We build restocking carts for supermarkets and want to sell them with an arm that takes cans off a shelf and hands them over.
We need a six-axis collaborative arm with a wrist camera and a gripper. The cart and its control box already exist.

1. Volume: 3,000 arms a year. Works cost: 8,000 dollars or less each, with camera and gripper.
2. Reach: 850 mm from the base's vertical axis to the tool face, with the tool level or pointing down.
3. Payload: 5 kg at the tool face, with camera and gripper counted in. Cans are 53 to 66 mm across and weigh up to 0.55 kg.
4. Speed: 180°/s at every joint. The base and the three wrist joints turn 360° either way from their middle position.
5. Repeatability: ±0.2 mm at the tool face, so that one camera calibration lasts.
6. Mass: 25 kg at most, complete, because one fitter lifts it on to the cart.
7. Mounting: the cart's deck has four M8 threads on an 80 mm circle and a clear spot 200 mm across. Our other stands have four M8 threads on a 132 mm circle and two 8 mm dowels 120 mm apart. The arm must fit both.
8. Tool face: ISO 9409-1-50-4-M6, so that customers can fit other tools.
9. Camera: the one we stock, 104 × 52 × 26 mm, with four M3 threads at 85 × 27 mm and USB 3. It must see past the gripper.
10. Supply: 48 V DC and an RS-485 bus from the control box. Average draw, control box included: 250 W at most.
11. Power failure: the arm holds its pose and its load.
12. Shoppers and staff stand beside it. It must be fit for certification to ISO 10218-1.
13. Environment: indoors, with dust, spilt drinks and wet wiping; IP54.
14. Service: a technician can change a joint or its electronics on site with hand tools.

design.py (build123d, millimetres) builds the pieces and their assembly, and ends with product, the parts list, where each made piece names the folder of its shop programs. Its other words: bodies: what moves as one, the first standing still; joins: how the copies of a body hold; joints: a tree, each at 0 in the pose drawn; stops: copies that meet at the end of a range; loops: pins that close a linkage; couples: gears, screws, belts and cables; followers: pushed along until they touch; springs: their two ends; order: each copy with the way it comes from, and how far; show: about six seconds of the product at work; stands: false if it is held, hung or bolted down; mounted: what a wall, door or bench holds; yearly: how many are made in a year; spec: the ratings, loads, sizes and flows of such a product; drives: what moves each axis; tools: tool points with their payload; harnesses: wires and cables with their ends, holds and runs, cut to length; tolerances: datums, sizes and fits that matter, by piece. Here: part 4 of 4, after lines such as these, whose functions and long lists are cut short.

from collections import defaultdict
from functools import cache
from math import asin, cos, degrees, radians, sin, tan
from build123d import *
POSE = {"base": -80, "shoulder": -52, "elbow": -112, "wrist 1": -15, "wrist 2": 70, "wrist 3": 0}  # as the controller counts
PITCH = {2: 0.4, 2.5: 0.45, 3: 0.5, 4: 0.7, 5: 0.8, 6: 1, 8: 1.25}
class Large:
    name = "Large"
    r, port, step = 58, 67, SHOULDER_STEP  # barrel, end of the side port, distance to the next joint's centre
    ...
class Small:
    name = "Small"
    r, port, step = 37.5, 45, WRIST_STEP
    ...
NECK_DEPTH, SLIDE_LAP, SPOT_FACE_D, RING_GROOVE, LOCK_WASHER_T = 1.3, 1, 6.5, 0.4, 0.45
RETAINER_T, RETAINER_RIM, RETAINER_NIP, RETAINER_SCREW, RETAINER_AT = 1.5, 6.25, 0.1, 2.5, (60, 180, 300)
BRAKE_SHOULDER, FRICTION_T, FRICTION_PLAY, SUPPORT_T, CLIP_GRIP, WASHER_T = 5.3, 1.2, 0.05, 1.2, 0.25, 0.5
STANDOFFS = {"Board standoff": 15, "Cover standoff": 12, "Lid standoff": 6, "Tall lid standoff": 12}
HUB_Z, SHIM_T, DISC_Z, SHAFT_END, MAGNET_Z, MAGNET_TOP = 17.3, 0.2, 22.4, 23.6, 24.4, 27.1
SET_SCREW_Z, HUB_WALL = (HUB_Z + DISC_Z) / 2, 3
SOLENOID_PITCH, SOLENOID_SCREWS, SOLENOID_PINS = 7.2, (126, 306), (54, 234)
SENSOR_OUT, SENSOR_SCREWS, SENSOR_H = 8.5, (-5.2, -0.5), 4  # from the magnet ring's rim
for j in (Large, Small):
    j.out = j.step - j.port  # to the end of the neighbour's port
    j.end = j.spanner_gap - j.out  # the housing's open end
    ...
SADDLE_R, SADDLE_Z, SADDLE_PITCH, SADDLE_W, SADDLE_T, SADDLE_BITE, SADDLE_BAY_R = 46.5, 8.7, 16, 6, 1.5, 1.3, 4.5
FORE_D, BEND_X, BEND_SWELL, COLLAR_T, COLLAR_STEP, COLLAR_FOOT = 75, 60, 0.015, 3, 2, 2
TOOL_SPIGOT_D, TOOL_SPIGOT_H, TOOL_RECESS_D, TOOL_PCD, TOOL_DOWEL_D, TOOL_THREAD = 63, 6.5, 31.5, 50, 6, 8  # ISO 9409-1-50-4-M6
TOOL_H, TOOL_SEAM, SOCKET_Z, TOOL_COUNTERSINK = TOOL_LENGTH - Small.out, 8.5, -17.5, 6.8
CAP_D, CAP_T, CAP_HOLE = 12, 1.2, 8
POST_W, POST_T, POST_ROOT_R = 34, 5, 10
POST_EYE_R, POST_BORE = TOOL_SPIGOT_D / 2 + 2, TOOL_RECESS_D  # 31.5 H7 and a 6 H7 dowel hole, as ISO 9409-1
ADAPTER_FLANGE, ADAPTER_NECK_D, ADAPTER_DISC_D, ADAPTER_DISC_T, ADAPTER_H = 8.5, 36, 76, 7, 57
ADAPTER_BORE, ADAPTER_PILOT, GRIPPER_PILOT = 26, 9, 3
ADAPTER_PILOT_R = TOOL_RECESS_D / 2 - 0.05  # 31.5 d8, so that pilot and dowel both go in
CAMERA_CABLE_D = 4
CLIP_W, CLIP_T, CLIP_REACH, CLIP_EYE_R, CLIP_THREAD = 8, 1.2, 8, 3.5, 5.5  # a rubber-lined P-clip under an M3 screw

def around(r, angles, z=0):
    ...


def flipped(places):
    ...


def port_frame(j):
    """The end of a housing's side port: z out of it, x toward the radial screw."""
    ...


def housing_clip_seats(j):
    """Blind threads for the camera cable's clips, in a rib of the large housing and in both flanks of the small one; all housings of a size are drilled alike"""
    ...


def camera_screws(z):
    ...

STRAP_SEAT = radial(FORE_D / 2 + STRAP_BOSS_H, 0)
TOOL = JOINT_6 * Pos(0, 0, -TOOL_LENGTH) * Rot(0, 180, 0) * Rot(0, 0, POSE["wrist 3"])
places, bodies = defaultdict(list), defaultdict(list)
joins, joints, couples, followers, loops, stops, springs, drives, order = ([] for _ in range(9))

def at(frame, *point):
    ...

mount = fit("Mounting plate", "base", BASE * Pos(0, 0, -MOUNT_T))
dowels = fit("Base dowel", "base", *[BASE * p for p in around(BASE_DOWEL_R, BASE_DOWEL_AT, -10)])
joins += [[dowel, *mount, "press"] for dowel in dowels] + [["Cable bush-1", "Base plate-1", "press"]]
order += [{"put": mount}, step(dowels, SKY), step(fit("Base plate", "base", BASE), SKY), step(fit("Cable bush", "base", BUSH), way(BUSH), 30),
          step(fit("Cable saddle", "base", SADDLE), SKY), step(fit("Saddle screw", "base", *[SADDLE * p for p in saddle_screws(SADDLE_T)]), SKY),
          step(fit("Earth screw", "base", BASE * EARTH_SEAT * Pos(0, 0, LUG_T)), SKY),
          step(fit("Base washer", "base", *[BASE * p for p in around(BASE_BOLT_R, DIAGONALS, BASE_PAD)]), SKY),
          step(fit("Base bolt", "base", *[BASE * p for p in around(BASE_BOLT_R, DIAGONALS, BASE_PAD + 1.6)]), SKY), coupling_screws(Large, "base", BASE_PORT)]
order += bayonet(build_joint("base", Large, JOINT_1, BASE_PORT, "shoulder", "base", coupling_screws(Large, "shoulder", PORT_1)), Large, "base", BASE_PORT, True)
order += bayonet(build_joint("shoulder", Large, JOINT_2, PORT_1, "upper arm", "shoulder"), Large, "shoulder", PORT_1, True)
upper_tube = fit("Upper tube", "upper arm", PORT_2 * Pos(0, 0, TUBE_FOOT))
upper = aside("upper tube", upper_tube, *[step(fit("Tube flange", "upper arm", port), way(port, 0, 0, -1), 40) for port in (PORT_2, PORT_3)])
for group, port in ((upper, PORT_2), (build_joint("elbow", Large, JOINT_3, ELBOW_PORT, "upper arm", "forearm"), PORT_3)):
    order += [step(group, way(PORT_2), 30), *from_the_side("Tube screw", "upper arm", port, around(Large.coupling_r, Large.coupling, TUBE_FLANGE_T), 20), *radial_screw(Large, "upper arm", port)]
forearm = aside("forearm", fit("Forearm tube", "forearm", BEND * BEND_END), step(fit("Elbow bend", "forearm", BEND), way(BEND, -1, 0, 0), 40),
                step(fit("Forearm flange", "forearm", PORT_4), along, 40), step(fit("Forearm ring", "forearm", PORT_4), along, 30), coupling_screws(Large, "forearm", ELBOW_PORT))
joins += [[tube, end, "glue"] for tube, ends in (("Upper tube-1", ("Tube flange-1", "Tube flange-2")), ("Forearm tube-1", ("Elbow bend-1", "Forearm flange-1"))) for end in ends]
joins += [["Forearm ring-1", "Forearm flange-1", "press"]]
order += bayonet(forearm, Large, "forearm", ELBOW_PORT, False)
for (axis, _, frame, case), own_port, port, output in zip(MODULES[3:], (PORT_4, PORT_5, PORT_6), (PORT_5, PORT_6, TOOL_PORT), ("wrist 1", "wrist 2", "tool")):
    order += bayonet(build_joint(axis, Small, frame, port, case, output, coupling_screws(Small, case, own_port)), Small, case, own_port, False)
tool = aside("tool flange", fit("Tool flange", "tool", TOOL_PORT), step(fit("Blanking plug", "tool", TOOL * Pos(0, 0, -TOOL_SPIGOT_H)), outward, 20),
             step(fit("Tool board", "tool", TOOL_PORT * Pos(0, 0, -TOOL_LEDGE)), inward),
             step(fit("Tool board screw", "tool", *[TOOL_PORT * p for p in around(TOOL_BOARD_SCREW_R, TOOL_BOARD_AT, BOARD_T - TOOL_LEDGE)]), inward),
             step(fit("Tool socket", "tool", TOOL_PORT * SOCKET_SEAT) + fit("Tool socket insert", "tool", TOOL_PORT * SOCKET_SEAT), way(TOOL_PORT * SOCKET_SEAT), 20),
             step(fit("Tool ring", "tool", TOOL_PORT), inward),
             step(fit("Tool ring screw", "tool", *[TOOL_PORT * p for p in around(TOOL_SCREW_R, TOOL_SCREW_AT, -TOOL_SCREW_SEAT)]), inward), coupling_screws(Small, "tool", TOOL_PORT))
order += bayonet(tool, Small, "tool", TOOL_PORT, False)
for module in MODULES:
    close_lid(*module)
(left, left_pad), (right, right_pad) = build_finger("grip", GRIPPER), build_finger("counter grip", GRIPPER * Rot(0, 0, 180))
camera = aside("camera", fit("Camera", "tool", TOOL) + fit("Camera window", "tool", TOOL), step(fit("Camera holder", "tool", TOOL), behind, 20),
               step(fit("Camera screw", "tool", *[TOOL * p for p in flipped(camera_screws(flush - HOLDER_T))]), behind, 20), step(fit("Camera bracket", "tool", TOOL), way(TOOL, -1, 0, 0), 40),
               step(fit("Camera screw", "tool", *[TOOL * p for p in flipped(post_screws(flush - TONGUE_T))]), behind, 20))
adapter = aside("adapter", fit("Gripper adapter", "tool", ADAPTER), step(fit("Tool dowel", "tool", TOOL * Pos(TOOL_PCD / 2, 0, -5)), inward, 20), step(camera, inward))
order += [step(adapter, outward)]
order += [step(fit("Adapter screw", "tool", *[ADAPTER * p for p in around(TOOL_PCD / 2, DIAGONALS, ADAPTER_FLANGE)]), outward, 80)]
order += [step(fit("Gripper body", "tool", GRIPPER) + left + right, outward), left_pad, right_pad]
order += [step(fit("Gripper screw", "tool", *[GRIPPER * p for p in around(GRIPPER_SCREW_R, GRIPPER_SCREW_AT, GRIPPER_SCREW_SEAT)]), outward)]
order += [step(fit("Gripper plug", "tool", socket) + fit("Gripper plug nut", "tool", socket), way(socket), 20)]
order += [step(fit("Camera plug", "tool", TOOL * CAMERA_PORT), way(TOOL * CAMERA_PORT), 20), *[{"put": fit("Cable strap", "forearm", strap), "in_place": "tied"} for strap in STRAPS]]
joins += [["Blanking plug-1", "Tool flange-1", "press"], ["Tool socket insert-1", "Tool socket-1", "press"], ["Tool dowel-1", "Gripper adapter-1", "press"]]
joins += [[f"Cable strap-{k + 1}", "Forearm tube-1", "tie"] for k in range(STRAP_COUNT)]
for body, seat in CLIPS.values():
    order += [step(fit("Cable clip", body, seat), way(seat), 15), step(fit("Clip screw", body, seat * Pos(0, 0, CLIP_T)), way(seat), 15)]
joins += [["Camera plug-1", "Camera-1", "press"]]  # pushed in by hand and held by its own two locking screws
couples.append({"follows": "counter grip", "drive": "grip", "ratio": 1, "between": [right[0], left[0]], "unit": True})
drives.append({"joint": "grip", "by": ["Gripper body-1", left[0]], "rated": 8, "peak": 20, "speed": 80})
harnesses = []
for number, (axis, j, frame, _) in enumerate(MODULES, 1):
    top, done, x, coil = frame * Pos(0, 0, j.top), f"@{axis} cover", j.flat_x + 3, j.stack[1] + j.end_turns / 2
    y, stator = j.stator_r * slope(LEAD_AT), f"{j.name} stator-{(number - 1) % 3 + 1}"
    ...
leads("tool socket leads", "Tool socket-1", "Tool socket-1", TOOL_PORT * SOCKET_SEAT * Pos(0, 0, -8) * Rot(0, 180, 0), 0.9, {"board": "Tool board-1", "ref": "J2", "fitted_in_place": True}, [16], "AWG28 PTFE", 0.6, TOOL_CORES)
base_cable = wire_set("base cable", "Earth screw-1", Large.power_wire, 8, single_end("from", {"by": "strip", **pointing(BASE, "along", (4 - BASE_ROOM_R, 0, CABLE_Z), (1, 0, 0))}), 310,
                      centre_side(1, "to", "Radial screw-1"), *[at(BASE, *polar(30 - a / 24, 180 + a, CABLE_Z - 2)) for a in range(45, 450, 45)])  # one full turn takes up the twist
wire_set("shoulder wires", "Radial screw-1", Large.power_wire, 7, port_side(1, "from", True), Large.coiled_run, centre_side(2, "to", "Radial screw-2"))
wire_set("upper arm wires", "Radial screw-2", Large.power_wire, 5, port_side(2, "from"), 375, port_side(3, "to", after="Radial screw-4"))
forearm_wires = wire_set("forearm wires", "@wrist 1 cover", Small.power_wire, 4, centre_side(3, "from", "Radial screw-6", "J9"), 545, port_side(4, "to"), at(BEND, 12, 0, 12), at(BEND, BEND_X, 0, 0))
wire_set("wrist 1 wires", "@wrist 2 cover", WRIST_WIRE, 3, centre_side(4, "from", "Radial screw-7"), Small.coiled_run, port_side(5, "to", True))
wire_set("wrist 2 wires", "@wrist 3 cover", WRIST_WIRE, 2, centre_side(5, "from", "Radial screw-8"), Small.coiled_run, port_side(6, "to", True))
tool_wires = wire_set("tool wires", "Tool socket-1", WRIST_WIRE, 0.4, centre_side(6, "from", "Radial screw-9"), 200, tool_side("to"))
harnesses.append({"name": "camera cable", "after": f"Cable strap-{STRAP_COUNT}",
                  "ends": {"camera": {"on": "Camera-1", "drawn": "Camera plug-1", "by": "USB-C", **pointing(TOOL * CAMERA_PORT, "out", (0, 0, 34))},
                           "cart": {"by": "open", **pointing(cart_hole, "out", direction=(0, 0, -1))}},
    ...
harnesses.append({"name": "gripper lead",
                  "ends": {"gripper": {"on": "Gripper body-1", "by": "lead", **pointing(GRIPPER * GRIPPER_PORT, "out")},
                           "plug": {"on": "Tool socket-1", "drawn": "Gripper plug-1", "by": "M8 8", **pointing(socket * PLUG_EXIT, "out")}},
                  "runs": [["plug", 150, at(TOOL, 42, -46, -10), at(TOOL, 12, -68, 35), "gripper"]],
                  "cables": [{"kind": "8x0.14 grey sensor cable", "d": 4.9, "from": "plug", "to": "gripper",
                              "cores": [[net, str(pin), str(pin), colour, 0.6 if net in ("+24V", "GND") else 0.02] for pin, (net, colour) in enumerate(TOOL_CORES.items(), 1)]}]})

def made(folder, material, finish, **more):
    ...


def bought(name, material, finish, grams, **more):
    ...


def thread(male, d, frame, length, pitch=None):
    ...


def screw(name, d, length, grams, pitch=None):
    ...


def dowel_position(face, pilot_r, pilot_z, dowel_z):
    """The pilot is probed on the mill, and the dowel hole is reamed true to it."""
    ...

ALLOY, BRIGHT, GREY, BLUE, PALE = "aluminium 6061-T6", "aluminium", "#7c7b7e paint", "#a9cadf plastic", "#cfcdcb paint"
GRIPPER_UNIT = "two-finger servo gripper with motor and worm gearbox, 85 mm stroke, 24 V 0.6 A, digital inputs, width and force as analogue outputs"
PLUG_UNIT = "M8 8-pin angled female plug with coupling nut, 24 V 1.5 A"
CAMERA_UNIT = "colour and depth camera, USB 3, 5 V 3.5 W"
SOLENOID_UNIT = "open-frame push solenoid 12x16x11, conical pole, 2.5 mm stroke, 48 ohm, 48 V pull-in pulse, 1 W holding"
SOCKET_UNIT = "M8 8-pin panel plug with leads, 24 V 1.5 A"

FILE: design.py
def joint_pieces(j):
    size, k, grams = j.name.lower(), j.r / Small.r, j.grams
    gear = f"strain wave reducer size {j.gear_size}, 200 and 202 teeth, high-torque hollow hat type with crossed roller bearing"
    motor = "frameless servo motor " + j.motor
    tapped = [thread(False, j.screw, p, 9.5) for p in flipped(around(j.ring_screw_r, j.gear_at, j.ring_face + j.ring_t))]
    pieces = {
        "housing": made(size + "_housing", "aluminium A380", GREY, inside=BRIGHT, threads=[thread(False, j.screw, p, j.web - j.shoulder) for p in around(j.gear_screw_r, j.gear_at, j.web)]
                        + [thread(False, j.screw, port_frame(j) * p, j.coupling_depth) for p in around(j.coupling_r, j.coupling, -j.lip)]
                        + [thread(False, 3, p, CLIP_THREAD) for p in housing_clip_seats(j)]),
        "lid": made(size + "_lid", "ASA", BLUE),
        "gasket": made(size + "_gasket", "foam", "black rubber"),
        "slide ring": made(size + "_slide_ring", "PTFE", "#dcdcda plastic"),
        "flat ring": made(size + "_flat_ring", "rubber NBR", "black rubber"),
        "output flange": made(size + "_output_flange", "aluminium 7075-T6", BRIGHT),
        "wire tube": made(size + "_wire_tube", "steel C45", "steel"),
        "tube guide": made(size + "_tube_guide", "acetal (POM)", "black plastic"),
        "motor shaft": made(size + "_motor_shaft", "alloy steel 42CrMo4", "steel"),
        "end plate": made(size + "_end_plate", ALLOY, BRIGHT),
        "bearing retainer": made(size + "_bearing_retainer", "steel DC01", "zinc steel"),
        "brake wheel": made(size + "_brake_wheel", "spring steel", "blackened steel"),
        "friction washer": made(size + "_friction_washer", "phosphor bronze", "bronze"),  # fitted dry
        "encoder hub": made(size + "_encoder_hub", ALLOY, BRIGHT),
        "cover plate": made(size + "_cover_plate", "aluminium 5052-H32", BRIGHT),
        "drive board": made(size + "_drive_board", "FR4", "green"),
        **{part: bought(gear, "steel", "steel", grams[part]) for part in ("wave generator", "flexspline", "circular spline", "roller outer ring")},
        "roller inner ring": bought(gear, "steel", "steel", grams["roller inner ring"], threads=tapped),
        "stator": bought(motor, "steel", "copper", grams["stator"]),
        "rotor": bought(motor, "steel", "nickel", grams["rotor"]),
        "bearing outer ring": {"bought": f"BEARING {j.bearing}"},
        "bearing inner ring": {"bought": f"BEARING {j.bearing}"},
        "shaft seal": bought(f"lip seal G {2 * j.journal_r:g}x{2 * j.seal_r:g}x{j.seal_w}", "rubber NBR", "black rubber", round(0.6 * k * k, 1)),
        "tube seal": bought(f"lip seal G {2 * j.tube_r}x{2 * j.tube_seal_r}x3", "rubber NBR", "black rubber", round(0.2 * k * k, 1)),
        "tube bush": bought(f"nylon flanged bush for a {2 * (j.tube_r - j.tube_wall):g} bore", "PA6", "black plastic", round(0.05 * k * k, 2)),
        "bearing spring": bought(f"bearing preload wave washer for a {2 * j.bearing_r:g} bore, {j.waves} waves, {j.wave_strip} strip", "spring steel", "blackened steel", round(0.33 * k * k, 1), flexible=True),
        "clutch spring": bought(f"disc spring {j.cone_d}x{j.cone_bore}x{j.cone_t}", "spring steel", "blackened steel", round(0.7 * k ** 2.5, 1), flexible=True),
        "support ring": bought(f"shim ring DIN 988 {2 * j.brake_seat_r}x{2 * j.brake_seat_r + 6}x{SUPPORT_T}", "steel", "steel", round(1.4 * k, 1)),
        "flexspline O-ring": {"bought": f"ORING {j.hat_seal}x{j.cord}", "material": "rubber NBR"},
        "output O-ring": {"bought": f"ORING {j.ring_seal}x{j.cord}", "material": "rubber NBR"},
        "circlip": bought(f"circlip DIN 471 {2 * j.brake_seat_r}x{j.clip_t}", "spring steel", "blackened steel", round(0.6 * k * k, 1), flexible=True),
        "snap ring": bought(f"snap ring WR {2 * j.journal_r:g} for shafts, a circlip without lugs", "spring steel", "blackened steel", round(0.8 * k, 1), flexible=True),
        "encoder shim": bought(f"shim ring {2 * j.hub_seat_r}x{2 * (j.hub_seat_r + HUB_WALL)}x{SHIM_T}", "steel", "steel", round(0.2 * k, 1)),
        "encoder disc": bought(f"optical code disc {2 * j.disc_r} mm", "PET", "dark grey plastic", round(0.2 * k * k, 1)),
        "magnet ring": bought(f"encoder magnet ring {2 * j.magnet_r:g} mm", "ferrite", "black plastic", round(0.55 * k ** 3, 1)),
        "gear screw": {"bought": f"ISO4762 M{j.screw}x{j.gear_screw_length}", "finish": "blackened steel"},
        "output screw": {"bought": f"ISO4762 M{j.screw}x{j.ring_screw_length}", "finish": "blackened steel"},
        "plate screw": screw(f"thread-forming six-lobe screw DIN 7500 M{j.screw}x{j.plate_screw_length}", j.screw, j.plate_screw_length, round(0.8 * k * k, 1), -PITCH[j.screw]),
        "coupling screw": screw(f"hexagon screw M{j.screw}x{j.coupling_length} with captive washer", j.screw, j.coupling_length - WASHER_T, round(k * k, 1)),
    }
    return {f"{j.name} {name}": piece for name, piece in pieces.items()}


product = {
    "name": "Six-axis collaborative arm for shelf picking",
    "yearly": 3000,
    "pieces": {
        **joint_pieces(Large), **joint_pieces(Small),
        "Brake pin": made("brake_pin", "bolt steel 23MnB4", "blackened steel"),
        "Brake guide": made("brake_guide", "sintered steel", "blackened steel"),
        "Brake spring": made("brake_spring", "stainless steel 304", "stainless steel"),
        "Encoder bracket": made("encoder_bracket", ALLOY, BRIGHT),
        "Mounting plate": made("mounting_plate", ALLOY, BRIGHT),
        "Base plate": made("base_plate", ALLOY, BRIGHT),
        "Upper tube": made("upper_tube", ALLOY, BRIGHT),
        "Tube flange": made("tube_flange", ALLOY, BRIGHT),
        "Elbow bend": made("elbow_bend", "aluminium A380", GREY),
        "Forearm tube": made("forearm_tube", ALLOY, BRIGHT),
        "Forearm flange": made("forearm_flange", ALLOY, BRIGHT),
        "Forearm ring": made("forearm_ring", "rubber NBR", "black rubber"),
        "Tool ring": made("tool_ring", ALLOY, BRIGHT),
        "Tool flange": made("tool_flange", ALLOY, BRIGHT),
        "Tool board": made("tool_board", "FR4", "green"),
        "Camera bracket": made("camera_bracket", "aluminium 5052-H32", BRIGHT),
        "Camera holder": made("camera_holder", "aluminium 5052-H32", PALE),
        "Gripper adapter": made("gripper_adapter", ALLOY, BRIGHT),
        "Finger pad": made("finger_pad", "rubber NBR", "black rubber"),
        "Brake solenoid": bought(SOLENOID_UNIT, "steel", "zinc steel", 11, threads=[thread(False, 2, p, 4.5) for p in flipped(around(SOLENOID_PITCH, SOLENOID_SCREWS))]),
        "Solenoid plunger": bought(SOLENOID_UNIT, "steel", "steel", 2.4),
        "Read head": bought("optical encoder read head, A, B and index, 3.3 V, with leads", "PBT-GF30", "#6b5146 plastic", 3),
        "Magnet sensor": bought("absolute magnetic encoder head, SPI, 3.3 V, with leads", "aluminium", "black plastic", 0.8, threads=[thread(False, 2, Pos(u, 0, 0), SENSOR_H) for u in SENSOR_SCREWS]),
        **{name: bought(f"hexagon spacer M3 male-female, {length} long, 5 across flats", "brass", "nickel", round(0.17 * length, 1),
                        threads=[thread(True, 3, Location(), 6), thread(False, 3, Pos(0, 0, length), min(length - 0.8, 7))]) for name, length in STANDOFFS.items()},
        "Wire guard": made("wire_guard", "acetal (POM)", "white plastic"),
        "Blanking plug": bought(f"blanking plug for an {CAP_HOLE} hole", "silicone", "white rubber", 0.25),
        "Cable bush": bought("sleeve grommet for a 7.5 cable, with inner lip", "rubber NBR", "black rubber", 1.4),
        "Cable saddle": bought(f"cable clamp saddle for a 7.5 cable, holes {SADDLE_PITCH} apart", "steel", "zinc steel", 1.4),
        "Tool socket": bought(SOCKET_UNIT, "brass", "nickel", 5, threads=[thread(True, 8, Location(), 8, 1), thread(True, 8, Pos(0, 0, 9), 7, 1)]),
        "Tool socket insert": bought(SOCKET_UNIT, "PA6", "black plastic", 0.1),
        "Camera": bought(CAMERA_UNIT, "aluminium", PALE, 150, threads=[thread(False, 3, p, 6) for p in flipped(camera_screws(0))]),
        "Camera window": bought(CAMERA_UNIT, "glass", "black plastic", 10),
        "Camera plug": bought("USB 3 locking plug with re-driver, moulded on its 4 m active robot cable", "PVC", "black plastic", 12),
        "Gripper body": bought(GRIPPER_UNIT, "aluminium", "#2b2b31 paint", 600),
        "Gripper drive link": bought(GRIPPER_UNIT, "aluminium", "#2b2b31 paint", 50),
        "Gripper outer link": bought(GRIPPER_UNIT, "aluminium", "#2b2b31 paint", 28),
        "Gripper finger": bought(GRIPPER_UNIT, "aluminium", "#2b2b31 paint", 40),
        "Gripper plug": bought(PLUG_UNIT, "PVC", "#a4a3a6 plastic", 3),
        "Gripper plug nut": bought(PLUG_UNIT, "brass", "nickel", 2.5, threads=[thread(False, 8, Pos(0, 0, 10), 7, 1)]),
        "Cable strap": bought("non-slip cable strap with an M3 boss, for a 75 tube", "PA6", "white plastic", 6, flexible=True, threads=[thread(False, 3, STRAP_SEAT, CLIP_THREAD)]),
        "Cable clip": bought(f"rubber-lined P-clip for a {CAMERA_CABLE_D} cable, {CLIP_W} wide, M3", "stainless steel 304", "black rubber", 1.2),
        "Radial screw": screw("six-lobe cheese head screw M3x8", 3, 8, 0.7),
        "Radial washer": bought(f"serrated safety washer 3.2x5.5x{LOCK_WASHER_T}", "stainless steel 304", "stainless steel", 0.05),
        "Forearm screw": screw(f"hexagon screw M3x{Small.coupling_length + COLLAR_FOOT} with captive washer", 3, Small.coupling_length + COLLAR_FOOT - WASHER_T, 1.1),
        "Brake guide screw": {"bought": "ISO4762 M3x8", "finish": "blackened steel"},

        "Tube guide screw": screw("six-lobe screw for plastics 2x6", 2, 6, 0.2, -0.9),
        "Earth screw": {"bought": "ISO4762 M3x6"},
        "Saddle screw": {"bought": "ISO4762 M3x6"},
        "Retainer screw": screw(f"six-lobe cheese head screw M{RETAINER_SCREW}x6 with locking patch", RETAINER_SCREW, 6, 0.4),
        "Wire guard screw": screw("six-lobe cheese head screw M3x6 with locking patch", 3, 6, 0.6),
        "Clip screw": screw("hexagon socket screw M3x6 with locking patch", 3, 6, 0.7),
        "Lid screw": screw("six-lobe cheese head screw M3x6", 3, 6, 0.6),
        "Tube screw": screw("six-lobe cheese head screw M4x16", 4, 16, 2.1),
        "Solenoid screw": {"bought": "ISO4762 M2x5"},
        "Sensor screw": {"bought": "ISO4762 M2x5"},
        "Read head screw": {"bought": "ISO4762 M2.5x30", "finish": "blackened steel"},
        "Hub set screw": {"bought": "ISO4026 M2.5x3"},
        "Tool board screw": {"bought": "ISO4762 M2.5x6"},
        "Tool ring screw": {"bought": "ISO4762 M3x8"},
        "Camera screw": {"bought": "ISO10642 M3x8"},
        "Adapter screw": {"bought": "ISO4762 M6x20"},
        "Gripper screw": {"bought": "ISO4762 M5x20", "finish": "blackened steel"},
        "Base bolt": {"bought": "ISO4762 M8x25"},
        "Base washer": bought("small washer ISO 7092 8", "stainless steel 304", "stainless steel", 1.5),
        "Base dowel": {"bought": "ISO2338 8x16"},
        "Tool dowel": {"bought": "ISO2338 6x16"},
    },
    "bodies": bodies, "joins": joins, "joints": sorted(joints, key=lambda joint: joint["name"] not in POSE),
    "couples": couples, "followers": followers, "loops": loops, "stops": stops, "springs": springs, "drives": drives, "order": order, "harnesses": harnesses,
    "tolerances": {"Tool flange": dowel_position((0, TOOL_PCD / 2, -TOOL_H), TOOL_RECESS_D / 2, 3 - TOOL_H, 3 - TOOL_H),
                   "Camera bracket": dowel_position((0, TOOL_PCD / 2, 0), POST_BORE / 2, POST_T / 2, POST_T / 2),
                   "Gripper adapter": dowel_position((0, TOOL_PCD / 2, 0), ADAPTER_PILOT_R, -ADAPTER_PILOT / 2, ADAPTER_FLANGE / 2)},
    "tools": [{"on": "Tool flange-1", "at": at(TOOL), "payload_kg": 5}],  # camera and gripper count as part of it
    "show": [
        {"move": {"base": 12, "wrist 2": 30}, "seconds": 1},
        {"move": {"base": 0, "shoulder": -38, "elbow": 26, "wrist 1": 12, "wrist 2": 20}, "seconds": 1.3},
        {"move": {"grip": 19}, "seconds": 0.5},
        {"move": {"shoulder": -4, "elbow": 10, "wrist 1": -6}, "seconds": 1},
        {"move": {"base": -75, "shoulder": -25, "elbow": 10, "wrist 1": 15, "wrist 2": -10, "wrist 3": 25}, "seconds": 1.5},
        {"move": {"grip": 0}, "seconds": 0.4},
        {"move": {**dict.fromkeys(POSE, 0), "grip": 45}, "seconds": 1.4},
        {"move": {"grip": 0}, "seconds": 0.6},
    ],
    "stands": False, "mounted": mount,  # by four M8 screws that belong to the cart
    "spec": {"grams": 21000, "volts": 48, "watts": 200, "ip": 54, "mates": [["Base plate-1", "PCD 132"], ["Tool flange-1", "PCD 50"]],
             "loads": [{"on": "Tool flange-1", "newtons": 50, "way": [0, 0, -1], "at": at(TOOL)}]},
}
